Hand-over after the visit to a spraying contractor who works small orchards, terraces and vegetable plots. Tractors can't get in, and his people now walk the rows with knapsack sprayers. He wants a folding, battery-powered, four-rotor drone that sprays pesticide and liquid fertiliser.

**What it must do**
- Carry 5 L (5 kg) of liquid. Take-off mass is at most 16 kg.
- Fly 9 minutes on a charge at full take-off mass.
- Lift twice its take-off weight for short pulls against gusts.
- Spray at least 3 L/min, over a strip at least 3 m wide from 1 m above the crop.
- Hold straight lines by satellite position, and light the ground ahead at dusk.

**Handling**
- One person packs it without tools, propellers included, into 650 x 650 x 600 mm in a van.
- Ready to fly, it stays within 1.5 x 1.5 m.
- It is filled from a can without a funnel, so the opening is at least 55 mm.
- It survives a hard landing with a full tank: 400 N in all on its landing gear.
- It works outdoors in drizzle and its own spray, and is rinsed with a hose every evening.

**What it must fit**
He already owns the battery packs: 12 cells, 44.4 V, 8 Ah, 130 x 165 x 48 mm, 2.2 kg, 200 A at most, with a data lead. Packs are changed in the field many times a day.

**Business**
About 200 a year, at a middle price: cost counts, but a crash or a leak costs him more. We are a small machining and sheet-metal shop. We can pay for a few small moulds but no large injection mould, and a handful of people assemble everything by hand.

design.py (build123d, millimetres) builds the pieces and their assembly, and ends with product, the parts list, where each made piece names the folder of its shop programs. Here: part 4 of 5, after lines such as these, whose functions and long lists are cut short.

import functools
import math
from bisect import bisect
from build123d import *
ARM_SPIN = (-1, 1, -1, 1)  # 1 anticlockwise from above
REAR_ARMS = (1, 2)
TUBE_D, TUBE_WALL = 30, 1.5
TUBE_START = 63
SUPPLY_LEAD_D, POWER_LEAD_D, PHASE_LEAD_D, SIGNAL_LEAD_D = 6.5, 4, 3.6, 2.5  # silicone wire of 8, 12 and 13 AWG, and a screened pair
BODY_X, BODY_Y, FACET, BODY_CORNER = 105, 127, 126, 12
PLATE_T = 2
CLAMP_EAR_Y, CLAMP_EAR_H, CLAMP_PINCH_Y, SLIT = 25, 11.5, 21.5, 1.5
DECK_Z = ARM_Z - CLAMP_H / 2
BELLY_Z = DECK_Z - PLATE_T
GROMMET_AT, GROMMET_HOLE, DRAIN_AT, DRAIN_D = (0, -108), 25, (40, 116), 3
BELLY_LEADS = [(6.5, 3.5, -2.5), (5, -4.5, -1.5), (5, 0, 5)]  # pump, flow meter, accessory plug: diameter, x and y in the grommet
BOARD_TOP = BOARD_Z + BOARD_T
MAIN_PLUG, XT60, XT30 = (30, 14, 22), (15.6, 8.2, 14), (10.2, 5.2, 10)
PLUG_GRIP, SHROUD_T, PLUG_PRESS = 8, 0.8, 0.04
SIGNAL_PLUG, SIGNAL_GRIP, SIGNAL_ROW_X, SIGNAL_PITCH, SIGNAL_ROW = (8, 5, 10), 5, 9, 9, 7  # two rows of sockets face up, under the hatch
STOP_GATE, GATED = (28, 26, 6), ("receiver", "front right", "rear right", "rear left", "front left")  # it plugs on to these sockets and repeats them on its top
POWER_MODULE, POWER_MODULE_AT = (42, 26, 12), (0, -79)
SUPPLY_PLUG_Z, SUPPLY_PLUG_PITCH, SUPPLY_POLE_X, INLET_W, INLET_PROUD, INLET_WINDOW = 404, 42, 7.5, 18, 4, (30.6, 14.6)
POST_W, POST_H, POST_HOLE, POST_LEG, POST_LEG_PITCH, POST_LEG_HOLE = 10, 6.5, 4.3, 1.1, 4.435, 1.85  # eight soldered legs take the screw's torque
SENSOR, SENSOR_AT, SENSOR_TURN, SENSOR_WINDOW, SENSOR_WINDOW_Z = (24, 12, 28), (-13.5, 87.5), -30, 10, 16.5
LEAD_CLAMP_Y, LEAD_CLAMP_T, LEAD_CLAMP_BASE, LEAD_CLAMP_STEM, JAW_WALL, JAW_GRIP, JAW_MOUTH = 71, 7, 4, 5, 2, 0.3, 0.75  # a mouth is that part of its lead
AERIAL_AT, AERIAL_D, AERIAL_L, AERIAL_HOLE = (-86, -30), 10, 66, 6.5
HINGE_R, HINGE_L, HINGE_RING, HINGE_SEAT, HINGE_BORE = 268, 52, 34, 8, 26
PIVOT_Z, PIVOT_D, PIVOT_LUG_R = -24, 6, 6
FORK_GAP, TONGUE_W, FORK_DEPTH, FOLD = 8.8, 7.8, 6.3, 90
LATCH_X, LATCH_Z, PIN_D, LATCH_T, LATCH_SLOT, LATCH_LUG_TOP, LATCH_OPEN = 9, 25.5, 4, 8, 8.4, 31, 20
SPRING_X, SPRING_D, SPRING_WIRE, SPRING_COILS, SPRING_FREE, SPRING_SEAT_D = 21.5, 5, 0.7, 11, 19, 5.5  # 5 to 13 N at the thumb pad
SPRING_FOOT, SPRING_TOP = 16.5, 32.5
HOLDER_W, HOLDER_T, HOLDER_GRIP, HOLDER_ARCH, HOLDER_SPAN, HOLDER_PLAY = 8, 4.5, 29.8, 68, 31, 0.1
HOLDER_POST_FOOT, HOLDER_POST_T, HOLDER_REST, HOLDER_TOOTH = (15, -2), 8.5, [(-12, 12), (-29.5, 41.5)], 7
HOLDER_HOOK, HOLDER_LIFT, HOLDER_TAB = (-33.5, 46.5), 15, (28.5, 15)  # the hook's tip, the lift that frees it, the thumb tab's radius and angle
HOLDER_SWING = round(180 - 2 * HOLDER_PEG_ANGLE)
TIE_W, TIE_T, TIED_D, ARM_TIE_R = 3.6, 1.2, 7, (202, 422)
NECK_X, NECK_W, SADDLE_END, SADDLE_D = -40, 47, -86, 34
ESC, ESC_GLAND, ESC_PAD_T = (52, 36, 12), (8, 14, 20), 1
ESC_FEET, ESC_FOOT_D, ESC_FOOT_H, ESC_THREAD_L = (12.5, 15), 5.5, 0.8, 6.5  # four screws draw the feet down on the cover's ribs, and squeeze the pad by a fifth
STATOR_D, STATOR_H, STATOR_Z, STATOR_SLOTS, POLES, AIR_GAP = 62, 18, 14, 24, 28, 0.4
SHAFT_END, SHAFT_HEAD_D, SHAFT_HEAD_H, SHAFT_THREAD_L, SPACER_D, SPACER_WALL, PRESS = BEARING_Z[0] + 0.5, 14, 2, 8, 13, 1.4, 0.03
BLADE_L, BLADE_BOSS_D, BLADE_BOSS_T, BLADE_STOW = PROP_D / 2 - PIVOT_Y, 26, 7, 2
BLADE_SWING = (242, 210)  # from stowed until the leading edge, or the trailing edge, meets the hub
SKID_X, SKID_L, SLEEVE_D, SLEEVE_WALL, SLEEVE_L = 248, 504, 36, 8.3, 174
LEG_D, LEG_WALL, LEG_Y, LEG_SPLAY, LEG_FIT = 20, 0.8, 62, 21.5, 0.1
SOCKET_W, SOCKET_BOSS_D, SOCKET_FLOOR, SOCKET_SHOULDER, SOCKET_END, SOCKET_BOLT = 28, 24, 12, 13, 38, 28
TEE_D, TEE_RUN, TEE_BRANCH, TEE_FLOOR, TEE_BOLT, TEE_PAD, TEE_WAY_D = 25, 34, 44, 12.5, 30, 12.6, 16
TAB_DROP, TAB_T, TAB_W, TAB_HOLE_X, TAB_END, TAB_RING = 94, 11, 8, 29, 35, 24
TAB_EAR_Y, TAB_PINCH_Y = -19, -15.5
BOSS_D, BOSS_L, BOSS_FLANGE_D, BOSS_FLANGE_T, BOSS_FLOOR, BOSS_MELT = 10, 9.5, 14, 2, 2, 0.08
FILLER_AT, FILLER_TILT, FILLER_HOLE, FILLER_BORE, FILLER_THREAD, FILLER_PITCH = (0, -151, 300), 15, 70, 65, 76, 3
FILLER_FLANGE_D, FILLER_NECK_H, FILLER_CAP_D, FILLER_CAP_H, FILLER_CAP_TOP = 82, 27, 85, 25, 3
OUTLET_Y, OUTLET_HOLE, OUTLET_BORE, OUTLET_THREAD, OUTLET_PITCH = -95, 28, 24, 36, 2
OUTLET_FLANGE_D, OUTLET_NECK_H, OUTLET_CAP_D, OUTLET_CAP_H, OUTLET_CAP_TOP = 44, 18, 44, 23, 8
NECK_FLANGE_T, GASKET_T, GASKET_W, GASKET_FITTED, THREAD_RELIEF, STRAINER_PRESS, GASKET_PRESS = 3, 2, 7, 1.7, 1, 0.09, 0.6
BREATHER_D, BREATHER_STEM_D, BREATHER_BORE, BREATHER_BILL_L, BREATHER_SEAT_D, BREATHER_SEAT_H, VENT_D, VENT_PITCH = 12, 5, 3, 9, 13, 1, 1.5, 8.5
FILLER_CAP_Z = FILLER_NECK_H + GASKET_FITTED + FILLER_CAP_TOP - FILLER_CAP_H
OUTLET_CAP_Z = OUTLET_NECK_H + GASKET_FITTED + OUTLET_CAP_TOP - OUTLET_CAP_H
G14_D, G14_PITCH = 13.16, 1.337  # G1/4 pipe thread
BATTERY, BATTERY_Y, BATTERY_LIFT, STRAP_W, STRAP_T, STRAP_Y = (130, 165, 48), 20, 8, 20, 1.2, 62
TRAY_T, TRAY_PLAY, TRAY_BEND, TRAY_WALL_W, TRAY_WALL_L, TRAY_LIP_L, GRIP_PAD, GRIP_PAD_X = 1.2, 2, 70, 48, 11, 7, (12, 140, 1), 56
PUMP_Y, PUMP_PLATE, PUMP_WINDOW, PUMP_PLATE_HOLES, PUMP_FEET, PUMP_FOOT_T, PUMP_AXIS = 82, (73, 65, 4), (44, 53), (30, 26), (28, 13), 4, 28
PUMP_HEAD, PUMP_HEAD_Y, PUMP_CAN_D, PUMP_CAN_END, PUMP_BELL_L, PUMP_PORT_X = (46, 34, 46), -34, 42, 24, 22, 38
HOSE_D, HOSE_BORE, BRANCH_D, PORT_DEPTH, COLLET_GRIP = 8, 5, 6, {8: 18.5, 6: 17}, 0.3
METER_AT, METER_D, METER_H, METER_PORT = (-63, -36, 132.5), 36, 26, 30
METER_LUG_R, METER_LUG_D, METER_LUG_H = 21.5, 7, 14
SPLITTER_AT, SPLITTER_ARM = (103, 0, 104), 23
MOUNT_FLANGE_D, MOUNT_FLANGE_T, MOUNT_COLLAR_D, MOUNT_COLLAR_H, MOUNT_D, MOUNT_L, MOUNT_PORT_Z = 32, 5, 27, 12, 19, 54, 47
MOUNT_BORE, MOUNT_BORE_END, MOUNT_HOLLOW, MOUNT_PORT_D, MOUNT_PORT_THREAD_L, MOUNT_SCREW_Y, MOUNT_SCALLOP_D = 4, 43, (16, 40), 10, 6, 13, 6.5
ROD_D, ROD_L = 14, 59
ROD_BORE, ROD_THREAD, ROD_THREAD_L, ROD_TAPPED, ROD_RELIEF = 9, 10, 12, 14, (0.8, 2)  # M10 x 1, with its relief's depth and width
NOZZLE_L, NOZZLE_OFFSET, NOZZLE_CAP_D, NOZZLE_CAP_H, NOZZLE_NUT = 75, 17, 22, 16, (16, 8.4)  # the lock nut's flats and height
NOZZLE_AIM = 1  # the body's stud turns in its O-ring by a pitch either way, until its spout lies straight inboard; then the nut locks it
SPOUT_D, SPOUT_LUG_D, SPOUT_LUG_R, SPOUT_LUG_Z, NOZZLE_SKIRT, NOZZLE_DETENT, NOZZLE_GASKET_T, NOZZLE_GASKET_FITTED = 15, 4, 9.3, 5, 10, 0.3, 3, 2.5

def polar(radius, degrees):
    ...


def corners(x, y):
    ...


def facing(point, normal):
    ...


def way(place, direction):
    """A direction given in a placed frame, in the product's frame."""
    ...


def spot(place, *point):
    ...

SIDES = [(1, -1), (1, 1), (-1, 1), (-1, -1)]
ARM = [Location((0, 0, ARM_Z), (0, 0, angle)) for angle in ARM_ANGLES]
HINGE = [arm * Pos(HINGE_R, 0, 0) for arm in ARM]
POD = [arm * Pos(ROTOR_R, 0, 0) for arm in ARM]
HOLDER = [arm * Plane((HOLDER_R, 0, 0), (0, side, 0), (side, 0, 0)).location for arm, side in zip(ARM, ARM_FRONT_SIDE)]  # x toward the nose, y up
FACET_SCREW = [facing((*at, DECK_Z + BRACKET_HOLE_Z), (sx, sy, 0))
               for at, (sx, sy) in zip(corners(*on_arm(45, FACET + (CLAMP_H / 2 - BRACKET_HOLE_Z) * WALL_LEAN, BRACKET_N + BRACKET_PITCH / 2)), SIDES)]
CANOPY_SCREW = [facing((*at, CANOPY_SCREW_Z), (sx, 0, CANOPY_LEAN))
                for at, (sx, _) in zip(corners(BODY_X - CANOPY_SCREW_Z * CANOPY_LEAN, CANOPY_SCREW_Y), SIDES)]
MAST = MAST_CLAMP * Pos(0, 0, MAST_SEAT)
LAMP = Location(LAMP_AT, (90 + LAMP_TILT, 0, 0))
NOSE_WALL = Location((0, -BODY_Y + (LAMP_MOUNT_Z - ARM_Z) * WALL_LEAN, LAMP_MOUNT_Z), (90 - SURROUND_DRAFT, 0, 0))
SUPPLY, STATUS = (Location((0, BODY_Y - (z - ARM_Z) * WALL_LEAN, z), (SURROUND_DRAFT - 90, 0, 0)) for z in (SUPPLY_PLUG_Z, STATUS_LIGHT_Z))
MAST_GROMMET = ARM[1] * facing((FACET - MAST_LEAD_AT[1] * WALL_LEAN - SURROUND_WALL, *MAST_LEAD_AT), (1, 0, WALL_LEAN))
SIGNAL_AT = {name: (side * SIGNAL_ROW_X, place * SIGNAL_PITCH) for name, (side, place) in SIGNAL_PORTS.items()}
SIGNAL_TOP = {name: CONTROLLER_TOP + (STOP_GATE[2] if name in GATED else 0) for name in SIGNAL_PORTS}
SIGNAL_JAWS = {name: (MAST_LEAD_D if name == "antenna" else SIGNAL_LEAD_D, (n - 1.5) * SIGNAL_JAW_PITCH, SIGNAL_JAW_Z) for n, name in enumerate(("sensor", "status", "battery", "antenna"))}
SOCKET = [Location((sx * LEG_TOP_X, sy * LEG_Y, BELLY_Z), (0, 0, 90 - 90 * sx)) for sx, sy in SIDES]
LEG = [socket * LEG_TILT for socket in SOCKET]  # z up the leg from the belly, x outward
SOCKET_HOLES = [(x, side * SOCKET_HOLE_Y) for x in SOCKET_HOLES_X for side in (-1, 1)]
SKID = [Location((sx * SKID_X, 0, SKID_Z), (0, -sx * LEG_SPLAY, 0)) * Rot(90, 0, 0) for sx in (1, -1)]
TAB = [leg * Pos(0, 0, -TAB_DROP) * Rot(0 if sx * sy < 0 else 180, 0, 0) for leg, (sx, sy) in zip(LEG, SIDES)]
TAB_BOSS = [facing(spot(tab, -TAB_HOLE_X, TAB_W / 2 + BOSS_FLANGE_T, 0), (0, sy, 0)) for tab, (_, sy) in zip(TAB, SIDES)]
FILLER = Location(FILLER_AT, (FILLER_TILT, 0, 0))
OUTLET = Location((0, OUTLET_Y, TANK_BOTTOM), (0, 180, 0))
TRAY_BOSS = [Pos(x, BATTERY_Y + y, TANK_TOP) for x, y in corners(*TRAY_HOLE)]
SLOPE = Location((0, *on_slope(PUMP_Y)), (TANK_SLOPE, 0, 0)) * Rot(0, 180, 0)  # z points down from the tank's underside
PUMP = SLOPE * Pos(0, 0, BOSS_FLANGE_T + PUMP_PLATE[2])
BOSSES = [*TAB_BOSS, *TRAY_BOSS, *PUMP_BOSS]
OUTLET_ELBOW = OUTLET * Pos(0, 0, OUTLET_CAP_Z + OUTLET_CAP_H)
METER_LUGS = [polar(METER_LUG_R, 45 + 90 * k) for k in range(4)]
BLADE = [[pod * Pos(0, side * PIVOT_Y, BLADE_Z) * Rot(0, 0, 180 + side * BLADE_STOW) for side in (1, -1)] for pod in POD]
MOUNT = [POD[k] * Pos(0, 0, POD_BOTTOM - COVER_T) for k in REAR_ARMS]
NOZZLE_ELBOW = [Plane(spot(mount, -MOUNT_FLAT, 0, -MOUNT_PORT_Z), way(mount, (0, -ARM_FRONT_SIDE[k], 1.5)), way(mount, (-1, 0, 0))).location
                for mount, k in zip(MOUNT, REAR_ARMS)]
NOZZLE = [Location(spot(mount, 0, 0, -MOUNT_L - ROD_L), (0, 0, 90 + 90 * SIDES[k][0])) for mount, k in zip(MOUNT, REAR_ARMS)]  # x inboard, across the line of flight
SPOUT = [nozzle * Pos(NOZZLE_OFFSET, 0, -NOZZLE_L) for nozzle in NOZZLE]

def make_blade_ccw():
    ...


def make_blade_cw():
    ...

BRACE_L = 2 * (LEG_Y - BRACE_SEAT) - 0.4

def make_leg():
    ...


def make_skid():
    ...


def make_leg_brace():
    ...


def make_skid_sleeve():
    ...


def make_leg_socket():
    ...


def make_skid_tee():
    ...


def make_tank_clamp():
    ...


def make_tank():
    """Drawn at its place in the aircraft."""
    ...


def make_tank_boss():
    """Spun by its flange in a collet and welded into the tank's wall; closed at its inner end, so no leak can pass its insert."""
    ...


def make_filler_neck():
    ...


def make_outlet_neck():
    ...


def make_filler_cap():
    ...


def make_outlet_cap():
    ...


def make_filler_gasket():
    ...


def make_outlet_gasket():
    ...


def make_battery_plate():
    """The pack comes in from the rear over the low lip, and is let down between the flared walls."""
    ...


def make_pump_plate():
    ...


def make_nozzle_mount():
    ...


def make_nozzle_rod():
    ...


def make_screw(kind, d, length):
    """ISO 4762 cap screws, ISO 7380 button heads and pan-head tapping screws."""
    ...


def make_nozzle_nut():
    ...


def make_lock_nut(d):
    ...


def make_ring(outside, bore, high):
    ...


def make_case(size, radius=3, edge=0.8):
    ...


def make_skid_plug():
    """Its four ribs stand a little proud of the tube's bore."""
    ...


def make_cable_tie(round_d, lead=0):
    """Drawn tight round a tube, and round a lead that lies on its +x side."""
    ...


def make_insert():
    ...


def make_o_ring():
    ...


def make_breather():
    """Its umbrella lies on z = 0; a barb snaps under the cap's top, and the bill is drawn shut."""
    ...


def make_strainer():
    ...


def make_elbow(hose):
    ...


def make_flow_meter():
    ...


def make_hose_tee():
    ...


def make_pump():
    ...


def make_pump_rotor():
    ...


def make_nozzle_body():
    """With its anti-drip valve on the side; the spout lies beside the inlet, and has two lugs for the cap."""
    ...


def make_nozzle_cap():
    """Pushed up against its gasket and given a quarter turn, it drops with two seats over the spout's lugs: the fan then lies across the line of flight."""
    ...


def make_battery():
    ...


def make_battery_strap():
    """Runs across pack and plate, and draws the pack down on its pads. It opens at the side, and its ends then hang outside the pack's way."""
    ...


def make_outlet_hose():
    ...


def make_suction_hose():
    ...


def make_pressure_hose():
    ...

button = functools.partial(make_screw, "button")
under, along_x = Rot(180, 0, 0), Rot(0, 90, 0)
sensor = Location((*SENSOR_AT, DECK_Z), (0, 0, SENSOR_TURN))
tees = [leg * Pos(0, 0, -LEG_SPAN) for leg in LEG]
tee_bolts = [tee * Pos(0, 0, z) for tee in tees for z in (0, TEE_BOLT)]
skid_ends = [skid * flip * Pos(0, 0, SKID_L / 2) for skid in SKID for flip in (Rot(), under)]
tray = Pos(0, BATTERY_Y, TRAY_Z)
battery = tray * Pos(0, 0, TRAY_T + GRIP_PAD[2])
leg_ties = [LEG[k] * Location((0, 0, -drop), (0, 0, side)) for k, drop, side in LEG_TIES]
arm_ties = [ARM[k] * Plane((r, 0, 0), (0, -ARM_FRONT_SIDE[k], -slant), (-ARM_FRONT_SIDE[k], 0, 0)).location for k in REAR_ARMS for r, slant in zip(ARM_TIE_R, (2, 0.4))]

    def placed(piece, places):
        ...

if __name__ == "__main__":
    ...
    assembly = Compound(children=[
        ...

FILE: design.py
        *placed(make_blade_cw(), [place for pair, spin in zip(BLADE, ARM_SPIN) if spin < 0 for place in pair]),  # Blade CW
        *placed(make_blade_ccw(), [place for pair, spin in zip(BLADE, ARM_SPIN) if spin > 0 for place in pair]),  # Blade CCW
        *placed(make_leg_socket(), SOCKET),  # Leg socket
        *placed(button(3, 8), [socket * Pos(*at, PLATE_T) for socket in SOCKET for at in SOCKET_HOLES]),  # Leg socket screw
        *placed(make_leg(), [tee * Pos(0, 0, TEE_FLOOR) for tee in tees]),  # Leg
        *placed(make_skid_tee(), tees),  # Skid tee
        *placed(button(3, 30), [leg * Pos(SOCKET_BOSS_D / 2, 0, -SOCKET_BOLT) * along_x for leg in LEG] + [bolt * Pos(TEE_PAD, 0, 0) * along_x for bolt in tee_bolts]),  # Leg bolt
        *placed(make_lock_nut(3), [at * Rot(0, -90, 0) for at in [leg * Pos(-SOCKET_BOSS_D / 2, 0, -SOCKET_BOLT) for leg in LEG] + [bolt * Pos(-TEE_PAD, 0, 0) for bolt in tee_bolts]]),  # Leg nut
        *placed(make_skid(), [skid * Pos(0, 0, -SKID_L / 2) for skid in SKID]),  # Skid
        *placed(make_skid_sleeve(), [end * Pos(0, 0, 3 - SLEEVE_L) for end in skid_ends]),  # Skid sleeve
        *placed(make_skid_plug(), skid_ends),  # Skid plug
        *placed(make_tank_clamp(), TAB),  # Tank clamp
        *placed(make_screw("cap", 3, 12), [tab * Pos(CLAMP_EAR_H / 2, TAB_PINCH_Y, 0) * along_x for tab in TAB]),  # Tank pinch screw
        *placed(make_leg_brace(), [facing(spot(tab, 0, LEG_Y - BRACE_L / 2, 0), (0, 1, 0)) for tab in TAB[::3]]),  # Leg brace
        *placed(button(4, 16), [boss * Pos(0, 0, BOSS_FLANGE_T + TAB_W) for boss in TAB_BOSS]),  # Tank screw
        *placed(make_cable_tie(LEG_D, TIED_D), leg_ties),  # Leg tie
        *placed(make_cable_tie(TUBE_D, TIED_D), arm_ties),  # Arm tie
        Location() * make_tank(),  # Tank-1
        *placed(make_tank_boss(), BOSSES),  # Tank boss
        *placed(make_insert(), [boss * Pos(0, 0, BOSS_FLANGE_T) for boss in BOSSES]),  # Tank insert
        FILLER * make_filler_neck(),  # Filler neck-1
        FILLER * Pos(0, 0, FILLER_NECK_H + GASKET_FITTED - GASKET_T) * make_filler_gasket(),  # Filler gasket-1
        FILLER * Pos(0, 0, FILLER_CAP_Z) * make_filler_cap(),  # Filler cap-1
        FILLER * Pos(0, 0, FILLER_CAP_Z + FILLER_CAP_H - BREATHER_SEAT_H) * make_breather(),  # Breather valve-1
        OUTLET * make_outlet_neck(),  # Outlet neck-1
        OUTLET * Pos(0, 0, OUTLET_NECK_H - 8) * make_strainer(),  # Strainer-1
        OUTLET * Pos(0, 0, OUTLET_NECK_H + GASKET_FITTED - GASKET_T) * make_outlet_gasket(),  # Outlet gasket-1
        OUTLET * Pos(0, 0, OUTLET_CAP_Z) * make_outlet_cap(),  # Outlet cap-1
        OUTLET_ELBOW * make_elbow(HOSE_D),  # Outlet elbow-1
        Location() * make_outlet_hose(),  # Outlet hose-1
        Pos(METER_AT) * make_flow_meter(),  # Flow meter-1
        *placed(button(3, 20), [Pos(METER_AT) * Pos(*at, METER_LUG_H / 2) for at in METER_LUGS]),  # Meter screw
        *placed(make_lock_nut(3), [Pos(METER_AT) * Pos(*at, -METER_LUG_H / 2) * under * Rot(0, 0, 15 * (-1) ** n) for n, at in enumerate(METER_LUGS)]),  # Meter nut
        Location() * make_suction_hose(),  # Suction hose-1
        SLOPE * Pos(0, 0, BOSS_FLANGE_T) * make_pump_plate(),  # Pump plate-1
        *placed(button(4, 10), [PUMP * Pos(*at) for at in corners(*PUMP_PLATE_HOLES)]),  # Pump plate screw
        PUMP * make_pump(),  # Pump-1
        PUMP * facing((0, PUMP_CAN_END, PUMP_AXIS), (0, 1, 0)) * make_pump_rotor(),  # Pump rotor-1
        *placed(button(4, 8), [PUMP * Pos(*at, PUMP_FOOT_T) for at in corners(*PUMP_FEET)]),  # Pump screw
        Location() * make_pressure_hose(),  # Pressure hose-1
        Pos(SPLITTER_AT) * make_hose_tee(),  # Hose tee-1
        *placed(make_nozzle_mount(), MOUNT),  # Nozzle mount
        *placed(button(3, 8), [mount * Pos(0, side * MOUNT_SCREW_Y, -MOUNT_FLANGE_T) * under for mount in MOUNT for side in (-1, 1)]),  # Nozzle mount screw
        *placed(make_elbow(BRANCH_D), NOZZLE_ELBOW),  # Nozzle elbow
        *placed(make_nozzle_rod(), NOZZLE),  # Nozzle rod
        *placed(make_o_ring(), [nozzle * Pos(0, 0, z) for nozzle in NOZZLE for z in (ROD_L - ROD_RELIEF[1] / 2, ROD_RELIEF[1] / 2)]),  # Lance seal
        *placed(make_nozzle_body(), NOZZLE),  # Nozzle body
        *placed(make_nozzle_nut(), NOZZLE),  # Nozzle lock nut
        *placed(make_ring(SPOUT_D, 6, NOZZLE_GASKET_T), [spout * Pos(0, 0, -NOZZLE_GASKET_FITTED) for spout in SPOUT]),  # Nozzle gasket
        *placed(make_nozzle_cap(), SPOUT),  # Nozzle cap
        tray * make_battery_plate(),  # Battery plate-1
        *placed(make_case(GRIP_PAD, 2, 0.1), [tray * Pos(side * GRIP_PAD_X, 0, TRAY_T) for side in (-1, 1)]),  # Battery pad
        *placed(button(4, 10), [boss * Pos(0, 0, BOSS_FLANGE_T + TRAY_T) for boss in TRAY_BOSS]),  # Battery plate screw
        battery * make_battery(),  # Battery-1
        *placed(make_battery_strap(), [battery * Pos(0, side * STRAP_Y, 0) for side in (-1, 1)]),  # Battery strap
    ])

    ALUMINIUM, ANODISED, BLACK = "aluminium 6061-T6", "black anodised", "#1c1d20 plastic"
    BRIGHT, DARK = "stainless steel", "black stainless steel"

    def made(name, material, finish, **more):
        return {name: {"folder": name.lower().replace(" ", "_"), "material": material, "finish": finish, **more}}

    def bought(name, sold_as, finish, material=None, grams=None, **more):
        return {name: {"bought": sold_as, "finish": finish, **({"material": material, "grams": grams} if material else {}), **more}}

    def thread(male, d, pitch, start, end, x=0, y=0):
        return {"male": male, "d": d, "pitch": pitch, "from": [x, y, start], "to": [x, y, end]}

    def copies(piece, count, first=1):
        return [f"{piece}-{n}" for n in range(first, first + count)]

    def of_arm(k, *pieces):
        """The copies on arm k; a piece is a name, or (name, copies an arm)."""
        return [copy for name, count in ((p, 1) if isinstance(p, str) else p for p in pieces) for copy in copies(name, count, k * count + 1)]

    def blades(k):
        return copies("Blade CCW" if ARM_SPIN[k] > 0 else "Blade CW", 2, k // 2 * 2 + 1)

    MOTOR = "frameless outrunner motor 6218, 24 slots, 28 poles, 150 KV, for 12 cells, 60 V 2500 W"
    PUMP_UNIT = "brushless diaphragm pump with motor and controller, throttle input, 5 L/min, 4 bar, 36 to 60 V, 60 W"
    pieces = {
        **made("Lower plate", "aluminium 7075-T6", ANODISED), **made("Upper plate", "aluminium 7075-T6", ANODISED), **made("Battery plate", "aluminium 5052-H32", "clear anodised"),
        **{name: entry for piece in ("Root clamp", "Shell bracket", "Mast", "Mast clamp", "Hinge fork", "Hinge tongue", "Latch", "Pod", "Pod cap", "Pod cover", "Motor base", "Bell cap", "Hub", "Hub plate",
                                     "Antenna dish", "Bearing spacer", "Leg socket", "Leg", "Skid", "Leg brace", "Tank clamp", "Pump plate") for name, entry in made(piece, ALUMINIUM, ANODISED).items()},
        **made("Surround", "PA12", BLACK), **made("Lamp housing", "PA12", BLACK), **made("Lead clamp", "PA12", BLACK), **made("Inlet bracket", "aluminium 5052-H32", "clear anodised"),
        **made("Blade pivot", "stainless steel 420", BRIGHT),
        **made("Canopy", "ASA", "#2f353d gloss plastic"),
        **made("Root collar", "rubber EPDM", "black rubber"), **made("Lead bush", "rubber EPDM", "black rubber"),
        **made("Distribution board", "FR4", "black plastic"), **made("Lamp board", "FR4", "white plastic"),
        **made("Lamp bezel", ALUMINIUM, "#d2402a paint"), **made("Lamp face", "acrylic", "#0c0c0c plastic"), **made("Lamp lens", "acrylic", "clear"),
        **made("Latch spring", "stainless steel 304", BRIGHT), **made("Friction sleeve", "phosphor bronze", "bronze"),
        **made("Blade holder", "TPU", "black rubber"),
        **made("Pod lens", "acrylic", "#e4e6e8 plastic"),
        **made("Flux ring", "mild steel S235", "#1c1d20 paint"), **made("Motor shaft", "stainless steel 303", BRIGHT), **made("Shaft washer", "stainless steel 303", BRIGHT),
        **made("Blade CW", "PA6-GF30", "#39424c plastic"), **made("Blade CCW", "PA6-GF30", "#39424c plastic"),
        **made("Skid tee", "PA6-GF30", BLACK), **made("Skid sleeve", "foam", "#2c3036 rubber"),
        **made("Tank", "HDPE", "#e6e9f0 plastic"), **made("Tank boss", "HDPE", "#e6e9f0 plastic"),
        **made("Filler neck", "HDPE", "#e6e9f0 plastic", threads=[thread(True, FILLER_THREAD, FILLER_PITCH, NECK_FLANGE_T + 2 * FILLER_PITCH, FILLER_NECK_H)]),
        **made("Filler cap", "HDPE", "white plastic", threads=[thread(False, FILLER_THREAD, FILLER_PITCH, 0, FILLER_CAP_H - FILLER_CAP_TOP - 2 * FILLER_PITCH)]),
        **made("Outlet neck", "HDPE", "#e6e9f0 plastic", threads=[thread(True, OUTLET_THREAD, OUTLET_PITCH, NECK_FLANGE_T + 2 * OUTLET_PITCH, OUTLET_NECK_H)]),
        **made("Outlet cap", "HDPE", "#e6e9f0 plastic", threads=[thread(False, OUTLET_THREAD, OUTLET_PITCH, 0, OUTLET_CAP_H - OUTLET_CAP_TOP - 2 * OUTLET_PITCH)]),
        **made("Filler gasket", "rubber FKM", "black rubber"), **made("Outlet gasket", "rubber FKM", "black rubber"),
        **made("Nozzle mount", ALUMINIUM, ANODISED, threads=[thread(True, ROD_THREAD, 1, -MOUNT_L - ROD_RELIEF[1], -MOUNT_L - ROD_THREAD_L)]),
        **made("Nozzle rod", ALUMINIUM, ANODISED, threads=[thread(False, ROD_THREAD, 1, ROD_RELIEF[1], ROD_TAPPED), thread(False, ROD_THREAD, 1, ROD_L - ROD_RELIEF[1], ROD_L - ROD_TAPPED)]),
        **{name: entry for sold_as, finish, names in (
            ("ISO7380 M3x8", DARK, ("Lower plate screw", "Upper plate screw", "Leg socket screw", "Pod cover screw", "Motor base screw", "Nozzle mount screw",
                                    "Controller screw", "Inlet bracket screw")),
            ("ISO7380 M3x8", BRIGHT, ("Surround screw",)), ("ISO7380 M3x10", DARK, ("Mast screw",)), ("ISO7380 M3x12", DARK, ("Arm clocking screw", "Inlet screw")),
            ("ISO7380 M3x20", BRIGHT, ("Meter screw",)), ("ISO7380 M3x25", DARK, ("Arm limit screw",)), ("ISO7380 M3x30", DARK, ("Leg bolt",)),
            ("ISO4762 M3x12", DARK, ("Root pinch screw", "Mast pinch screw", "Tank pinch screw")), ("ISO4762 M3x10", BRIGHT, ("Hinge pinch screw", "Pod cap screw", "Hub screw")),
            ("ISO7380 M4x8", BRIGHT, ("Lug screw", "Pump screw")), ("ISO7380 M4x16", BRIGHT, ("Tank screw",)),
            ("ISO7380 M4x10", BRIGHT, ("Shaft screw", "Pump plate screw", "Battery plate screw")),
            ("TAPPING 2.9x9.5", DARK, ("Canopy screw", "Lamp board screw", "Lamp screw", "Lead clamp screw")),
            ("ISO10511 M3", DARK, ("Board nut", "Inlet nut", "Leg nut")), ("ISO10511 M3", BRIGHT, ("Meter nut",)), ("ISO7040 M5", DARK, ("Hinge nut",)), ("ISO7089 M5", BRIGHT, ("Hinge washer",)),
            ("ISO2338 4x16", BRIGHT, ("Catch pin", "Latch pin")), ("CLINCH M3", BRIGHT, ("Inlet bracket nut",)), ("INSERT M4x8", "brass", ("Tank insert",)),
            ("BEARING 6900", BRIGHT, ("Bearing outer ring", "Bearing inner ring"))) for piece in names for name, entry in bought(piece, sold_as, finish).items()},
        **bought("Hinge pivot", "shoulder screw 6 x 20, M5, ISO 7379, stainless", BRIGHT, "stainless steel", 8.2, threads=[thread(True, 5, 0.8, -2.4, -9.5)]),
        **bought("Blade screw", "flanged button head screw M5 x 8, ISO 7380-2, stainless", DARK, "stainless steel", 2.4, threads=[thread(True, 5, 0.8, 0, -8)]),
        **bought("Blade washer", "ptfe washer 8.2 x 18 x 1", BLACK, "ptfe", 0.44),
        **bought("Blade bush", "wrapped composite bush 8 x 10 x 6", "tin-plated steel", "mild steel strip with sintered bronze and PTFE lining", 1.3),
        **bought("Blade disc spring", "disc spring DIN 2093 C, 16 x 8.2 x 0.4, 154 N, stainless", DARK, "stainless spring steel 301", 0.47, flexible=True),
        **bought("Lug washer", "conical spring washer M4, DIN 6796, 4.3 x 9 x 1, stainless", BRIGHT, "stainless spring steel 301", 0.39),
        **bought("Terminal boot", "push-on insulating boot for an M4 terminal with an 8 AWG lug", "black rubber", "silicone", 1.9),
        **bought("Breather valve", "duckbill breather with umbrella relief valve for a 5 mm hole, opens inward at 3 mbar and outward at 20 mbar, fluorosilicone",
                 "white plastic", "fluorosilicone rubber FVMQ", 0.25),
        **bought("Fold disc spring", "disc spring DIN 2093 A, 12.5 x 6.2 x 0.7, 660 N, stainless", BRIGHT, "stainless spring steel 301", 0.51, flexible=True),
        **bought("Friction washer", "thrust washer 6.2 x 12 x 0.5, bronze", "bronze", "phosphor bronze", 0.36),
        **bought("Wave washer", "wave spring washer for bearing 608, 21.6 x 17.8 x 0.3, 30 N", "bright steel", "spring steel", 0.277, flexible=True),
        **{name: entry for piece in ("Hinge rivet", "Pod rivet") for name, entry in bought(piece, "blind rivet 3 x 8, dome, stainless, grip 3 to 5", DARK, "stainless steel", 0.6, set=True).items()},
        **bought("Body seal", "self-adhesive closed-cell EPDM foam tape 2 x 1.5, 800 long", "black rubber", "foam", 0.4),
        **bought("Battery pad", "self-adhesive non-slip rubber strip 12 x 140 x 1", "black rubber", "rubber", 1.9),
        **bought("Board spacer", "round spacer M3 x 5, bore 3.2, outside 6, nylon", "natural white nylon", "pa6", 0.115),
        **bought("Grommet", "closed rubber grommet for a 25 mm hole, 2 mm panel", "black rubber", "rubber", 3, flexible=True),
        **bought("Antenna grommet", "closed rubber grommet for a 10 mm hole, 2 mm panel", "black rubber", "rubber", 0.6, flexible=True),
        **bought("Skid plug", "tube end plug or cap, plug for tube dia. 20 x 0.8-2.5", BLACK, "polyethylene", 1.5, flexible=True),
        **bought("Lance seal", "ORING 8x1.5", "black rubber", "rubber FKM", 0.1),
        **bought("Thermal pad", "self-adhesive soft thermal pad 52 x 36 x 1, cut to shape", "grey rubber", "silicone", 3.3),
        **{name: entry for piece in ("Leg tie", "Arm tie", "Holder tie")
           for name, entry in bought(piece, "cable tie 3.6 x 140, nylon, 180 N", BLACK, "pa66", 0.7, flexible=True).items()},
        **bought("Inner tube", "roll-wrapped carbon fibre tube 30 x 27, ground to 30 h10, 197 long, with two holes 3.1", "#25292e plastic", "carbon fibre", 41),
        **bought("Outer tube", "roll-wrapped carbon fibre tube 30 x 27, ground to 30 h10, 207 long, with two holes 3.1", "#25292e plastic", "carbon fibre", 43),
        **bought("Stator", MOTOR, "copper", "copper on silicon steel", 205), **bought("Magnet ring", MOTOR, "nickel", "neodymium", 39.5),
        **bought("Speed controller", "potted FOC speed controller with navigation light, on four M3 feet, for 6 to 14 cells, 60 V 80 A", "#33363b plastic", "aluminium and potting", 55,
                 threads=[thread(False, 3, 0.5, -ESC_FOOT_H, ESC_THREAD_L - ESC_FOOT_H, *at) for at in corners(*ESC_FEET)]),
        **bought("Phase plug", "bullet plug 3.5 mm with insulating sleeve, 60 A", BLACK, "brass", 0.7),
        **bought("Flight controller", "flight controller with gyroscopes, barometer, tilt cut-off, height limit, fence, low-battery landing and 14 top-entry sockets, 5 V 3 W", "#2a2c30 anodised", "aluminium", 87),
        **bought("Stop gate", "plug-on throttle gate for four motors, reads the receiver's serial bus, cut at power-up and by the handset's stop switch, 5 V 0.1 W", BLACK, "abs", 5),
        **bought("Signal plug", "keyed signal plug, 4 pins at 1.25 mm, 1 A", "natural white nylon", "pa66", 0.2),
        **bought("Power plug", "keyed power plug, 6 pins at 1.25 mm, 1 A a pin, 2 A on its doubled pins", "natural white nylon", "pa66", 0.3),
        **bought("Damping pad", "self-adhesive damping foam pad 47 x 62 x 2", "grey rubber", "foam", 2),
        **bought("Power module", "fused power module with supply voltage signal, 18 to 75 V in, 5 V 3 A and 12 V 2 A out", "#2a2c30 anodised", "aluminium", 40),
        **bought("Current sensor", "Hall current sensor with a 10 mm window, 200 A, 5 V", BLACK, "pbt and iron", 18),
        **bought("Receiver", "radio receiver 2.4 GHz, serial bus, 5 V 1 W", BLACK, "abs", 14),
        **bought("Status light", "status LED module, 5 V 0.5 W", "#e4e6e8 plastic", "pc", 8),
        **bought("Satellite antenna", "GNSS antenna with compass, CAN, 5 V 0.5 W", "white plastic", "abs", 40),
        **bought("Aerial", "stub aerial 2.4 GHz with SMA bulkhead", BLACK, "tpe", 8, threads=[thread(True, AERIAL_HOLE, 0.7, 0, 8)]),
        **bought("Aerial nut", "SMA panel nut", "brass", "brass", 0.4, threads=[thread(False, AERIAL_HOLE, 0.7, 0, 2)]),
        **bought("Motor socket", "XT60 socket, upright, 60 A", "#f0c419 plastic", "pa6", 3.5), **bought("Motor plug", "XT60 plug, 60 A", "#f0c419 plastic", "pa6", 3.5),
        **bought("Small socket", "XT30 socket, upright, 15 A", "#f0c419 plastic", "pa6", 1), **bought("Small plug", "XT30 plug, 15 A", "#f0c419 plastic", "pa6", 1),
        **bought("Supply inlet", "sealed panel inlet with 8 mm contacts and four signal pins, 80 V 200 A", BLACK, "pa6", 18),
        **bought("Battery plug", "anti-spark plug with 8 mm contacts and four signal pins, 80 V 200 A", BLACK, "pa6", 16),
        **bought("Supply post", "solder-in power terminal M4 on eight legs, 10 x 10 x 6.5, 200 A", "tin", "brass", 5, threads=[thread(False, 4, 0.7, POST_H, 0)]),
        **bought("Ring lug", "crimped ring lug M4 for 8 AWG", "tin", "copper", 2.2),
        **bought("Accessory plug", "XT60 plug with hood, 60 A", "#f0d419 plastic", "pa6", 4),
        **bought("Lamp LED", "white power LED, 3 V 1 W", "#f2dc9a plastic", "silicone", 0.4), **bought("Lamp reflector", "LED reflector 19 mm, 30 degrees", "chrome", "pc", 1),
        **bought("Strainer", "cup strainer 24 mm, 50 mesh", BRIGHT, "stainless steel 316", 2),
        **bought("Outlet elbow", "push-in elbow G1/4, 8 mm tube, 10 bar", BLACK, "pbt", 14, threads=[thread(True, G14_D, G14_PITCH, 0, -7)]),
        **bought("Nozzle elbow", "push-in elbow M5, 6 mm tube, 10 bar", BLACK, "pbt", 6.6, threads=[thread(True, 5, 0.8, 0, -4)]),
        **bought("Hose tee", "push-in reducing tee, 8 to 2 x 6 mm tube, 10 bar", BLACK, "pbt", 10),
        **{name: entry for piece in ("Outlet hose", "Suction hose", "Pressure hose")
           for name, entry in bought(piece, "polyurethane hose 8 x 5, 10 bar", "#cfd2d2 plastic", "polyurethane", 4, tube=HOSE_D, flexible=True).items()},
        **bought("Flow meter", "pulse flow meter 0.2 to 6 L/min, 5 V", BLACK, "pom", 35),
        **bought("Pump", PUMP_UNIT, BLACK, "pa6 and aluminium", 265), **bought("Pump rotor", PUMP_UNIT, ANODISED, "steel and aluminium", 60),
        **bought("Nozzle body", "offset nozzle body with anti-drip valve, adjustable stud M10 x 1 and quarter-turn spout, 10 bar", BLACK, "pa66-gf30", 26,
                 threads=[thread(True, ROD_THREAD, 1, ROD_RELIEF[1] + NOZZLE_AIM, ROD_THREAD_L), thread(True, ROD_THREAD, 1, -NOZZLE_AIM, -NOZZLE_NUT[1] - 2 * NOZZLE_AIM)]),
        **bought("Nozzle lock nut", "hexagon nut M10 x 1, ISO 8673, aluminium", ANODISED, "aluminium", 3.2, threads=[thread(False, ROD_THREAD, 1, 0, -NOZZLE_NUT[1])]),
        **bought("Nozzle gasket", "seat gasket for a quarter-turn nozzle cap, 15 x 6 x 3", "black rubber", "rubber FKM", 0.8),
        **bought("Nozzle cap", "self-aligning quarter-turn nozzle cap with flat-fan tip 110-04", "#c8321e plastic", "pom", 6),

        **bought("Battery", "lithium battery pack 12S 8 Ah, 44.4 V, 25 C, 130 x 165 x 48, with protection board, thermistor and data lead", "#b9bdc6 plastic", "lithium polymer", 2200),
        **bought("Battery strap", "hook-and-loop battery strap 20 x 500", "#b9bdc6 fabric", "fabric", 9, flexible=True),
    }

    bodies, joins, joints, limbs, stops, springs, drives, fit_arms, fit_propellers, fit_nozzles = {"frame": []}, [], [], [], [], [], [], [], [], []

    def put(names, place=None, direction=(0, 0, 1), travel=30, **more):
        return {"put": [names] if isinstance(names, str) else names, "from": way(place or Location(), direction), "travel": travel, **more}

    def first(names):
        return {"put": [names] if isinstance(names, str) else names}

    def group(name, steps, place=None, direction=(0, 0, 1), travel=30):
        return [{"group": name, "steps": steps}, put("@" + name, place, direction, travel)]

    ABOVE, BELOW, OUTWARD, INWARD, AFT = (0, 0, 1), (0, 0, -1), (1, 0, 0), (-1, 0, 0), (0, 1, 0)
    NAMES = ("front right", "rear right", "rear left", "front left")
    for k, (at, arm, hinge, pod) in enumerate(zip(NAMES, ARM, HINGE, POD)):
        def one(piece):
            return f"{piece}-{k + 1}"

        ears, outer_rings, inner_rings = of_arm(k, ("Hinge pinch screw", 4)), of_arm(k, ("Bearing outer ring", 2)), of_arm(k, ("Bearing inner ring", 2))
        washers, pivots, discs, eyes = of_arm(k, ("Blade washer", 4)), of_arm(k, ("Blade pivot", 2)), of_arm(k, ("Blade disc spring", 4)), of_arm(k, ("Blade bush", 2))
        rivets, plugs, bullets = of_arm(k, ("Hinge rivet", 2)), of_arm(k, ("Lead bush", 2)), of_arm(k, ("Phase plug", 3))
        blade_screws, controller_screws = of_arm(k, ("Blade screw", 2)), of_arm(k, ("Controller screw", 4))
        outer, across, upright = f"{at} arm", way(arm, (0, 1, 0)), (0, 0, 1)
        bodies[outer] = [*of_arm(k, "Hinge tongue", "Latch pin", "Latch spring", "Outer tube", "Holder tie", "Pod", "Pod cap", ("Pod cap screw", 4), "Pod cover", ("Pod cover screw", 4), "Pod lens",
                                 "Pod rivet", "Thermal pad", "Speed controller", "Motor base", ("Motor base screw", 4), "Wave washer", "Stator"), *ears[2:], *outer_rings, *bullets,
                         *controller_screws, rivets[1], plugs[1]]
        bodies[f"{at} latch"], bodies[f"{at} holder"] = [one("Latch")], [one("Blade holder")]
        bodies[f"{at} rotor"] = [*of_arm(k, "Motor shaft", "Bearing spacer", "Shaft washer", "Shaft screw", "Bell cap", "Flux ring", "Magnet ring", "Hub", ("Hub screw", 4), "Hub plate"),
                                 *inner_rings, *washers, *discs, *pivots, *blade_screws]
        joins += [[one("Catch pin"), one("Hinge fork"), "press"], [one("Latch pin"), one("Hinge tongue"), "press"], [one("Root collar"), "Surround-1", "press"],
                  *[[one("Inner tube"), clamp, "clamp"] for clamp in of_arm(k, ("Root clamp", 2))], [one("Inner tube"), one("Hinge fork"), "clamp"],
                  [one("Outer tube"), one("Hinge tongue"), "clamp"], [one("Outer tube"), one("Pod"), "clamp"], [one("Pod lens"), one("Pod"), "glue"],
                  [plugs[0], one("Inner tube"), "press"], [plugs[1], one("Outer tube"), "press"], [one("Stator"), one("Motor base"), "glue"], [one("Magnet ring"), one("Flux ring"), "glue"],
                  [one("Flux ring"), one("Bell cap"), "press"], [one("Motor shaft"), one("Bell cap"), "press"],
                  [outer_rings[0], one("Motor base"), "press"], *[[eye, name, "press"] for eye, name in zip(eyes, blades(k))], [one("Holder tie"), one("Outer tube"), "tie"],
                  *[[pivot, one("Hub"), "press"] for pivot in pivots], [one("Motor socket"), "Distribution board-1", "solder"]]
        joins += [[rivet, one(f"{piece} tube"), "stake"] for rivet, piece in zip((*rivets, one("Pod rivet")), ("Inner", "Outer", "Outer"))]
        joins += [[one("Thermal pad"), one("Pod cover"), "glue"]]  # the pad sticks by itself
        joins += [[one("Motor plug"), one("Motor socket"), "press"], *[[bullet, one("Speed controller"), "press"] for bullet in bullets]]  # held by sprung contacts and pulled by hand
        joins += [[screw, one(piece), "glue"] for screws, piece in (([one("Shaft screw")], "Motor shaft"), (controller_screws, "Speed controller"), (of_arm(k, ("Hub screw", 4)), "Bell cap"),
                                                                    (of_arm(k, ("Motor base screw", 4)), "Motor base")) for screw in screws]  # thread locker that a key undoes
        joins += [[screw, pivot, "glue"] for screw, pivot in zip(blade_screws, pivots)]  # thread locker
        spread = {f"{at} blade {n + 1}": -hand * (90 + BLADE_STOW) for n, hand in enumerate((1, -1))}
        joints += [
            {"name": f"{at} fold", "type": "hinge", "on": "frame", "moves": outer, "at": spot(hinge, 0, 0, PIVOT_Z), "axis": across, "range": [0, FOLD],
             "after": {f"{at} latch": LATCH_OPEN}, "holds_by": [one("Latch"), one("Catch pin")]},
            {"name": f"{at} latch", "type": "hinge", "on": outer, "moves": f"{at} latch", "at": spot(hinge, LATCH_X, 0, LATCH_Z), "axis": across, "range": [0, LATCH_OPEN], "holds_by": "hand"},
            {"name": f"{at} holder", "type": "hinge", "on": outer, "moves": f"{at} holder", "at": spot(HOLDER[k], 0, 0, 0), "axis": way(HOLDER[k], BELOW), "range": [0, HOLDER_SWING],
             "after": {f"{at} hook": HOLDER_LIFT}, "holds_by": [one("Blade holder"), one("Outer tube")]},
            {"name": f"{at} rotor", "type": "hinge", "on": outer, "moves": f"{at} rotor", "at": spot(pod, 0, 0, STATOR_Z), "axis": upright, "after": {f"{at} holder": HOLDER_SWING, **spread}}]
        root, gap = polar(HOLDER_ARCH + HOLDER_T / 2, 90 - 0.7 * HOLDER_SPAN), (HOLDER_HOOK[1] + HOLDER_REST[1][1]) / 2
        limbs.append({"name": f"{at} hook", "of": one("Blade holder"), "box": [[-HOLDER_ARCH, gap, -HOLDER_W], [root[0], HOLDER_ARCH + 2 * HOLDER_T, HOLDER_W]],
                      "at": spot(HOLDER[k], *root, 0), "axis": way(HOLDER[k], BELOW), "range": [0, HOLDER_LIFT]})
        for n, (name, angle) in enumerate(spread.items()):
            bodies[name] = [blades(k)[n], eyes[n]]
            joints.append({"name": name, "type": "hinge", "on": f"{at} rotor", "moves": name, "at": spot(BLADE[k][n], 0, 0, 0), "axis": upright,
                           "range": sorted((0, math.copysign(BLADE_SWING[angle * ARM_SPIN[k] < 0], angle))), "after": {f"{at} holder": HOLDER_SWING}, "holds_by": [washers[2 * n], blades(k)[n]]})
        stops += [{"joint": f"{at} fold", "at": angle, "between": [one("Hinge tongue"), one("Hinge fork")]} for angle in (0, FOLD)]
        stops += [{"joint": f"{at} holder", "at": angle, "between": [one("Blade holder"), one("Hinge tongue")]} for angle in (0, HOLDER_SWING)]
        stops += [{"joint": f"{at} latch", "at": 0, "between": [one("Latch"), one("Catch pin")]}, {"joint": f"{at} latch", "at": LATCH_OPEN, "between": [one("Latch"), one("Hinge tongue")]}]
        springs.append({"copy": one("Latch spring"), "from": [outer, spot(hinge, SPRING_X, 0, SPRING_FOOT)], "to": [f"{at} latch", spot(hinge, SPRING_X, 0, SPRING_TOP)]})
        # 150 KV gives 0.064 N m a phase ampere: 24 A steady, 47 A at the peak. Hover takes 1.1 N m at 3,700 rpm, twice that thrust 2.4 N m at 5,400 rpm
        drives.append({"joint": f"{at} rotor", "by": [one("Stator"), one("Magnet ring")], "rated": 1.5, "peak": 3, "speed": 37200, "brake": False})

        # the bell is built upside down, so that the shaft centres the spacer
        bell = [first(one("Bell cap")), put(one("Motor shaft"), travel=45), put(one("Flux ring"), None, BELOW, 10), put(one("Magnet ring"), None, BELOW, 30),
                put([outer_rings[1], inner_rings[1]], None, BELOW, 30), put(one("Bearing spacer"), None, BELOW, 25)]
        motor = [first(one("Motor base")), put([outer_rings[0], inner_rings[0]], None, BELOW, 10), put(one("Wave washer"), travel=10),
                 put(one("Stator")), *group(f"{at} bell", bell, travel=40), put(one("Shaft washer"), None, BELOW, 10), put(one("Shaft screw"), None, BELOW, 15)]
        cover = [first(one("Pod cover")), put(one("Thermal pad"), travel=10), put(one("Speed controller"), travel=10), put(controller_screws, None, BELOW, 12), put(bullets, arm, OUTWARD, 10)]
        power_unit = [first(one("Pod")), *group(f"{at} motor", motor, travel=15), put(of_arm(k, ("Motor base screw", 4)), None, BELOW), put(one("Pod lens"), arm, OUTWARD, 20),
                      *group(f"{at} cover", cover, None, BELOW, 25), put(of_arm(k, ("Pod cover screw", 4)), None, BELOW, 12)]
        fork = [first(one("Hinge fork")), put(one("Inner tube"), arm, INWARD, 50), put(rivets[0], None, BELOW, 12), put(ears[:2], travel=15)]
        if arm is ARM[1]:
            fork += [put("Mast clamp-1", arm, INWARD, 110), put("Mast pinch screw-1", travel=15)]
        whole_arm = [first(one("Hinge tongue")), put(one("Outer tube"), arm, OUTWARD, 50), put(rivets[1], None, BELOW, 12), put(ears[2:], travel=15), put(one("Blade holder"), arm, OUTWARD, 170),
                     {"put": [one("Holder tie")], "in_place": "tied"}, put(plugs[1], arm, OUTWARD, 10),
                     *group(f"{at} power unit", power_unit, arm, OUTWARD, 50), put(one("Pod rivet"), None, BELOW, 12), put(one("Pod cap"), travel=20), put(of_arm(k, ("Pod cap screw", 4)), travel=15),
                     *group(f"{at} inner arm", fork, arm, INWARD, 20), put(one("Friction washer"), None, BELOW, 20),
                     *[put(name, arm, AFT, 35) for name in of_arm(k, "Friction sleeve", ("Fold disc spring", 2), "Hinge pivot")],
                     *[put(name, arm, (0, -1, 0), 15) for name in of_arm(k, ("Hinge washer", 2), "Hinge nut")],
                     put(one("Latch spring"), travel=20), put(one("Latch"), travel=25), put(of_arm(k, "Latch pin", "Catch pin"), arm, AFT, 30), put(plugs[0], arm, INWARD, 10)]
        fit_arms += [put(one("Root collar"), arm, OUTWARD, 10), *group(outer, whole_arm, arm, OUTWARD, 80), put(one("Arm clocking screw"), None, BELOW, 15),
                     put(of_arm(k, ("Root pinch screw", 2)), travel=50), put(one("Motor plug"), travel=30)]
        bushed = [group(f"{at} bushed blade {n + 1}", [first(name), put(eye, travel=10)]) for n, (name, eye) in enumerate(zip(blades(k), eyes))]
        propeller = [first(one("Hub")), put(pivots, None, BELOW, 30), put(washers[::2], travel=20), *[step for steps in bushed[::-ARM_SPIN[k]] for step in steps],
                     put(washers[1::2], travel=10), put(one("Hub plate"), travel=10), put(discs[::2], travel=10), put(discs[1::2], travel=10), put(blade_screws, travel=12)]
        fit_propellers += [{"group": f"{at} propeller", "steps": propeller},  # its tips go under the holder, its hub on to the shaft's head
                           {"put": [f"@{at} propeller"], "path": [(0, 0, SHAFT_HEAD_H + 0.2), way(arm, (BLADE_L + 60, 0, 0))]}, put(of_arm(k, ("Hub screw", 4)), travel=35)]

    for n, k in enumerate(REAR_ARMS):
        lance = of_arm(n, "Nozzle mount", "Nozzle elbow", "Nozzle rod", "Nozzle body", "Nozzle lock nut", "Nozzle gasket", "Nozzle cap")
        mount, elbow, rod, body, nut, gasket, cap = lance
        screws = of_arm(n, ("Nozzle mount screw", 2))
        ties, seals = of_arm(n, ("Arm tie", 2)), of_arm(n, ("Lance seal", 2))
        bodies[f"{NAMES[k]} arm"] += lance + screws + seals + ties[1:]
        joins += [[ties[0], f"Inner tube-{k + 1}", "tie"], [ties[1], f"Outer tube-{k + 1}", "tie"], *[[tie, f"Leg-{k + 1}", "tie"] for tie in of_arm(n, ("Leg tie", 2))]]
        joins += [[rod, mount, "glue"], [cap, body, "snap"]]  # thread locker on the rod
        # each O-ring is stretched over its thread into the relief
        fit_nozzles += [put(mount, None, BELOW, 10), put(screws, None, BELOW, 60), put(elbow, NOZZLE_ELBOW[n], travel=10), {"put": seals[:1], "in_place": "opened"}, put(rod, None, BELOW, 15),
                        *group(f"{NAMES[k]} nozzle", [first(body), put(nut, travel=25), {"put": seals[1:], "in_place": "opened"}], None, BELOW, 15),
                        {"group": f"{NAMES[k]} nozzle cap", "steps": [first(cap), put(gasket, travel=15)]},
                        put(f"@{NAMES[k]} nozzle cap", None, BELOW, 15, turn={"at": spot(SPOUT[n], 0, 0, 0), "axis": ABOVE, "angle": -90})]

    fit_gear = []
    for n, legs in enumerate(((0, 1), (3, 2))):
        steps = [first(f"Leg brace-{n + 1}")]
        for k in legs:
            leg, along_y = LEG[k], (0, SIDES[k][1], 0)
            strut = [first(f"Leg-{k + 1}"), put(f"Tank clamp-{k + 1}", leg, travel=100), put(f"Tank pinch screw-{k + 1}", leg, OUTWARD, 15),
                     put(f"Leg socket-{k + 1}", leg), put(f"Skid tee-{k + 1}", leg, BELOW, 40),
                     put([f"Leg bolt-{k + 1}", f"Leg bolt-{2 * k + 6}"], leg, OUTWARD, 35), put([f"Leg nut-{k + 1}", f"Leg nut-{2 * k + 6}"], leg, INWARD, 8)]
            steps += group(f"{NAMES[k]} leg", strut, None, along_y, 15)
            joins += [[f"Tank clamp-{k + 1}", f"Leg-{k + 1}", "clamp"], [f"Leg brace-{n + 1}", f"Tank clamp-{k + 1}", "glue"]]
        steps += [put(f"Skid-{n + 1}", None, (0, -1, 0), 350), put([f"Leg bolt-{2 * k + 5}" for k in legs], LEG[legs[0]], OUTWARD, 35), put([f"Leg nut-{2 * k + 5}" for k in legs], LEG[legs[0]], INWARD, 8)]
        for end in (2 * n, 2 * n + 1):
            steps += [put(f"Skid plug-{end + 1}", skid_ends[end], travel=15), put(f"Skid sleeve-{end + 1}", skid_ends[end], travel=SLEEVE_L + 5)]
            joins += [[f"Skid plug-{end + 1}", f"Skid-{n + 1}", "press"], [f"Skid sleeve-{end + 1}", f"Skid-{n + 1}", "press"]]
        fit_gear += group(("right", "left")[n] + " landing gear", steps, None, BELOW, 10)

    bodies["pump rotor"], bodies["filler cap"] = ["Pump rotor-1"], ["Filler cap-1", "Filler gasket-1", "Breather valve-1"]
    joints += [{"name": "pump", "type": "hinge", "on": "frame", "moves": "pump rotor", "at": spot(PUMP, 0, PUMP_CAN_END, PUMP_AXIS), "axis": way(PUMP, (0, 1, 0))},
               {"name": "filler cap", "type": "screw", "on": "frame", "moves": "filler cap", "at": FILLER_AT, "axis": way(FILLER, ABOVE), "pitch": FILLER_PITCH,
                "range": [0, 7 * 360], "comes_out": True, "holds_by": ["Filler gasket-1", "Filler neck-1"]}]
    drives.append({"joint": "pump", "by": ["Pump-1", "Pump rotor-1"], "rated": 0.14, "peak": 0.3, "speed": 24000, "brake": False})
    joins += [
        ["Grommet-1", "Lower plate-1", "snap"], ["Antenna grommet-1", "Surround-1", "snap"], ["Mast clamp-1", "Inner tube-2", "clamp"], ["Lamp bezel-1", "Lamp housing-1", "glue"],
        *[[socket, "Distribution board-1", "solder"] for socket in copies("Small socket", 3) + copies("Supply post", 2)],
        *[[f"Lamp LED-{n}", "Lamp board-1", "solder"] for n in (1, 2)], *[[f"Lamp reflector-{n}", "Lamp face-1", "glue"] for n in (1, 2)],
        *[[lens, "Lamp face-1", "glue"] for lens in copies("Lamp lens", 2)], ["Lamp face-1", "Lamp bezel-1", "glue"],
        ["Filler gasket-1", "Filler cap-1", "press"], ["Breather valve-1", "Filler cap-1", "snap"], ["Strainer-1", "Outlet neck-1", "press"],
        *[[f"Inlet bracket nut-{n}", "Inlet bracket-1", "press"] for n in (1, 2)], *[[f"Terminal boot-{n}", f"Supply post-{n}", "press"] for n in (1, 2)]]
    joins += [[unit, seat, "glue"] for unit, seat in (
        ("Damping pad-1", "Distribution board-1"), ("Flight controller-1", "Damping pad-1"), ("Power module-1", "Lower plate-1"), ("Receiver-1", "Lower plate-1"),
        ("Current sensor-1", "Lower plate-1"), ("Status light-1", "Surround-1"), ("Satellite antenna-1", "Antenna dish-1"))]  # double-sided foam tape
    joins += [["Body seal-1", "Lower plate-1", "glue"], ["Body seal-2", "Surround-1", "glue"], *[[pad, "Battery plate-1", "glue"] for pad in copies("Battery pad", 2)]]  # they stick by themselves
    joins += [pair for n in (1, 2) for pair in ([f"Mast screw-{n}", "Mast-1", "glue"], [f"Lug screw-{n}", f"Supply post-{n}", "glue"])]  # thread locker
    controller_plugs = [*copies("Signal plug", len(SIGNAL_AT) - 1), "Power plug-1"]
    joins += [["Battery plug-1", "Supply inlet-1", "press"], *[[f"Small plug-{n}", f"Small socket-{n}", "press"] for n in (1, 2, 3)],
              ["Stop gate-1", "Flight controller-1", "press"],
              *[[plug, "Stop gate-1" if port in GATED else "Flight controller-1", "press"] for plug, port in zip(controller_plugs, SIGNAL_AT)]]  # held by sprung contacts and pulled by hand
    joins += [[spud, "Tank-1", "weld"] for spud in ("Filler neck-1", "Outlet neck-1", *copies("Tank boss", len(BOSSES)))]  # spin welds
    joins += [[f"Tank insert-{n + 1}", f"Tank boss-{n + 1}", "press"] for n in range(len(BOSSES))]  # knurled, and melted in
    joins += [[f"{line} hose-1", port, "press"] for line, ports in (("Outlet", ("Outlet elbow-1", "Flow meter-1")), ("Suction", ("Flow meter-1", "Pump-1")), ("Pressure", ("Pump-1", "Hose tee-1")))
              for port in ports]  # push-in ports: a collet holds the hose and lets it go, and an O-ring seals it
    joins += [[strap, held, "tie"] for strap in copies("Battery strap", 2) for held in ("Battery-1", "Battery plate-1")]  # hook and loop, opened at each change of battery

    board = [first("Distribution board-1"), put(copies("Motor socket", 4) + copies("Small socket", 3) + copies("Supply post", 2), travel=10), put("Damping pad-1", travel=10), put("Flight controller-1", travel=20), put("Stop gate-1", travel=10)]
    lamp = [first("Lamp housing-1"), *group("lamp board", [first("Lamp board-1"), put(copies("Lamp LED", 2), LAMP, travel=5)], LAMP, travel=20), put(copies("Lamp board screw", 2), LAMP, travel=25),
            *group("lamp face", [first("Lamp bezel-1"), put("Lamp face-1", LAMP, BELOW, 10), put(copies("Lamp reflector", 2), LAMP, BELOW, 10),
                                 put(copies("Lamp lens", 2), LAMP, travel=5)], LAMP, travel=15)]
    shell = [first("Surround-1"), *group("lamp", lamp, NOSE_WALL, travel=10), put(copies("Lamp screw", 2), NOSE_WALL, BELOW, 15), put(["Supply inlet-1", "Status light-1"], SUPPLY, travel=25),
             *group("inlet bracket", [first("Inlet bracket-1"), put(copies("Inlet bracket nut", 2), travel=5)], SUPPLY, BELOW, 25),
             put(copies("Inlet screw", 2), SUPPLY, travel=15), put(copies("Inlet nut", 2), SUPPLY, BELOW, 10), put("Antenna grommet-1", MAST_GROMMET, travel=10), put("Body seal-2", travel=15)]
    mast = [put("Mast-1", travel=12), put("Antenna dish-1", travel=10), put(copies("Mast screw", 2), MAST, OUTWARD, 15), put("Satellite antenna-1", travel=10)]
    tank = [first("Tank-1"), *[put(f"{piece}-{n + 1}", boss, travel=12) for piece in ("Tank boss", "Tank insert") for n, boss in enumerate(BOSSES)],
            put("Filler neck-1", FILLER, travel=10), put("Outlet neck-1", OUTLET, travel=10),
            put("Strainer-1", OUTLET, travel=12), put("Outlet gasket-1", OUTLET, travel=5), put("Outlet cap-1", OUTLET, travel=20), put("Outlet elbow-1", OUTLET, travel=10),
            put("Pump plate-1", SLOPE, travel=10), put(copies("Pump plate screw", 4), SLOPE, travel=15), put(["Pump-1", "Pump rotor-1"], SLOPE, travel=30), put(copies("Pump screw", 4), SLOPE, travel=60),
            put("Battery plate-1", travel=10), put(copies("Battery plate screw", 4), travel=15), put(copies("Battery pad", 2), travel=15)]
    meter = [first("Flow meter-1"), put(copies("Meter screw", 4), travel=25), put(copies("Meter nut", 4), None, BELOW, 10)]
    order = [
        first("Lower plate-1"), put("Body seal-1", travel=10), put(copies("Root clamp", 8) + copies("Shell bracket", 4), travel=10), put(copies("Lower plate screw", 20), None, BELOW, 12), put("Grommet-1", travel=10),
        put(copies("Arm limit screw", 4), None, BELOW), put(copies("Board spacer", 4)), *group("distribution board", board, travel=50), put(copies("Board nut", 4), travel=45),
        *fit_gear, put(copies("Leg socket screw", 16), travel=55), put(["Power module-1", "Receiver-1", "Current sensor-1", "Lead clamp-1"], travel=50),
        put(copies("Lead clamp screw", 2), None, BELOW, 12), put("Aerial-1", None, BELOW, 12), put("Aerial nut-1", travel=50),
        *group("surround", shell, travel=55), *[put(f"Surround screw-{n + 1}", screw, travel=12) for n, screw in enumerate(FACET_SCREW)], put(copies("Inlet bracket screw", 2), None, BELOW, 12),
        *[put(copies(piece, 2), travel=50) for piece in ("Ring lug", "Lug washer", "Lug screw", "Terminal boot")], *fit_arms,
        put(copies("Small plug", 3) + controller_plugs), put("Upper plate-1", travel=20), put(copies("Upper plate screw", 16), travel=12), *mast,
        put("Canopy-1", travel=20), *[put(f"Canopy screw-{n + 1}", screw, travel=12) for n, screw in enumerate(CANOPY_SCREW)],
        *group("tank", tank, None, BELOW, 100), *[put(f"Tank screw-{n + 1}", boss, travel=20) for n, boss in enumerate(TAB_BOSS)],
        # the hoses are bent by hand and pushed into their ports
        {"put": ["Outlet hose-1"], "in_place": "threaded"}, *group("flow meter", meter, None, AFT, 20), {"put": ["Suction hose-1"], "in_place": "threaded"},
        {"put": ["Pressure hose-1"], "in_place": "threaded"}, put("Hose tee-1", None, BELOW, 20), *fit_nozzles,
        {"put": copies("Leg tie", 4) + copies("Arm tie", 4), "in_place": "tied"}, put("Accessory plug-1", None, OUTWARD, 20),
        *group("filler cap", [first("Filler cap-1"), put("Filler gasket-1", FILLER, BELOW, 25), put("Breather valve-1", FILLER, travel=15)], FILLER, travel=25), *fit_propellers,
        {"put": ["Battery-1"], "path": [(0, 0, BATTERY_LIFT), (0, 205, 0)]}, {"put": copies("Battery strap", 2), "in_place": "tied"}, put("Battery plug-1", SUPPLY, travel=15)]

    # Rails
    # 44.4 V nominal, 50.4 V charged; 44 A in hover, 172 A for seconds: battery, 200 A anti-spark plug (pulling it stops everything), inlet,
    #   8 AWG leads in the lead clamp, booted ring lugs under spring washers, distribution board.
    #   All that hangs on this rail is rated 60 V or more, and a diode on the board clips spikes.
    #   Four 12 AWG leads with XT60 plugs feed the speed controllers, which are set to draw 40 A each at most.
    #   Three 13 AWG phase leads (24 A steady, 47 A at the peak) go from each stator to bullet plugs on its controller.
    #   XT30 leads feed the pump's controller (1.4 A, fuse 5 A), the power module (1 A, fuse 3 A) and the accessory plug (10 A, fuse 15 A).
    # 5 V, 3 A from the power module: flight controller, by the doubled pins of the power plug; from that, stop gate, receiver, satellite antenna, status light, flow meter and current sensor.
    # 12 V, 2 A from the power module: lamp board (0.2 A), whose step-down driver holds the LEDs at 0.3 A.
    # Signals from the flight controller: a throttle lead through the stop gate to each speed controller, and one to the pump's controller, which runs in a sleeve with
    #   the pump's supply lead. Without throttle the motors and the pump stop.
    # Signals to it: the supply's voltage in the power module's lead, its current from the Hall sensor round the plus lead, and the cells' voltages
    #   and temperature by the battery's data lead, through the plug's signal pins. It warns at 30% of the charge and lands at 15%.
    def cable(d, finish, *stretches):
        """Each stretch is (body, place, points); the cable runs through them in turn."""
        points = [(body, Vector(spot(place, *point))) for body, place, run in stretches for point in run]
        ways = [((here - before).normalized() if here != before else Vector()) + ((after - here).normalized() if after != here else Vector())
                for (_, before), (_, here), (_, after) in zip([points[0], *points], points, [*points[1:], points[-1]])]
        return {"d": d, "finish": finish, "through": [[body, [round(v, 2) for v in at], [round(v, 3) for v in along.normalized()]] for (body, at), along in zip(points, ways)]}

    def fixed(*points):
        return "frame", Location(), points

    def beside(leg, side, *drops):
        """Along a leg, at the distance at which a tie holds it."""
        return "frame", LEG[leg], [(*polar((LEG_D + TIED_D) / 2, side), -drop) for drop in drops]

    def down_the_arm(k, across, up):
        """One of an arm's three leads, from bush to bush. They lie in waves in both tubes, which gives them 30 mm for the fold
        and for lowering the pod's cover; a braided sleeve guards them in the hinge"""
        waves = [(90 + 36 * n, across + 8 * (-1) ** n, up) for n in range(5)] + [(HINGE_R - 10, across, up - 5)]
        outer = [(2 * HINGE_R - r, 2 * across - y, z) for r, y, z in waves[::-1]]
        return [("frame", ARM[k], [*[(TUBE_START + x, across, up) for x in (-5, -1.5, 4)], *waves]), (f"{NAMES[k]} arm", ARM[k], outer),
                (f"{NAMES[k]} arm", POD[k], [(x, across, up) for x in (NECK_X - 10, NECK_X, -ESC[0] / 2)])]

    def through_belly(lead):
        _, x, y = BELLY_LEADS[lead]
        return [(GROMMET_AT[0] + x, GROMMET_AT[1] + y, BELLY_Z + z) for z in (8, 3, -1.5, -4)]

    RED, LEAD, CLEAR = "#b3261e rubber", "black rubber", "#d5d9da plastic"
    plug_top, small_top, module_top = BOARD_TOP + XT60[2] + PLUG_GRIP, BOARD_TOP + XT30[2] + PLUG_GRIP, DECK_Z + POWER_MODULE[2]
    inlet_y, window_z = BODY_Y + INLET_PROUD - MAIN_PLUG[2], DECK_Z + SENSOR_WINDOW_Z

    def from_port(name, *points):
        """Straight up out of its plug on the flight controller, then on through the points."""
        return fixed(*[(*SIGNAL_AT[name], SIGNAL_TOP[name] + SIGNAL_GRIP + rise) for rise in (0, 1)], *points)

    def through_jaw(jaw):
        return [(jaw[1], LEAD_CLAMP_Y + side * LEAD_CLAMP_T / 2, DECK_Z + jaw[2]) for side in (-1, 1)]

    def from_battery(x):
        z = SUPPLY_PLUG_Z
        return fixed((x, BATTERY_Y + BATTERY[1] / 2, z - 50), (x, BODY_Y + 15, z - 50), *[(x, BODY_Y + 20 + polar(25, a)[0], z - 25 + polar(25, a)[1]) for a in (-60, -20, 20, 60)],
                     (x, BODY_Y + 17, z), (x, BODY_Y + INLET_PROUD + PLUG_GRIP, z))

    cables = [cable(SIGNAL_LEAD_D, LEAD, from_battery(0)),
              cable(SIGNAL_LEAD_D, LEAD, from_port("battery", (8, 30.5, 423), (6.5, 36.5, 425.5), (3.5, 54, 424), *through_jaw(SIGNAL_JAWS["battery"]),
                                                   (2, 85.5, 419), (0.5, 103.5, 410), (0, inlet_y, SUPPLY_PLUG_Z + 3))),
              cable(SIGNAL_LEAD_D, LEAD, from_port("sensor", (-8.5, 30.5, 423), (-8, 36.5, 425.5), (-7, 57, 423.5), *through_jaw(SIGNAL_JAWS["sensor"]), (-9.5, 80.5, 421.5), (-14, 86, 419.5)),
                    ("frame", sensor, [(-6, 0, SENSOR[2])]))]
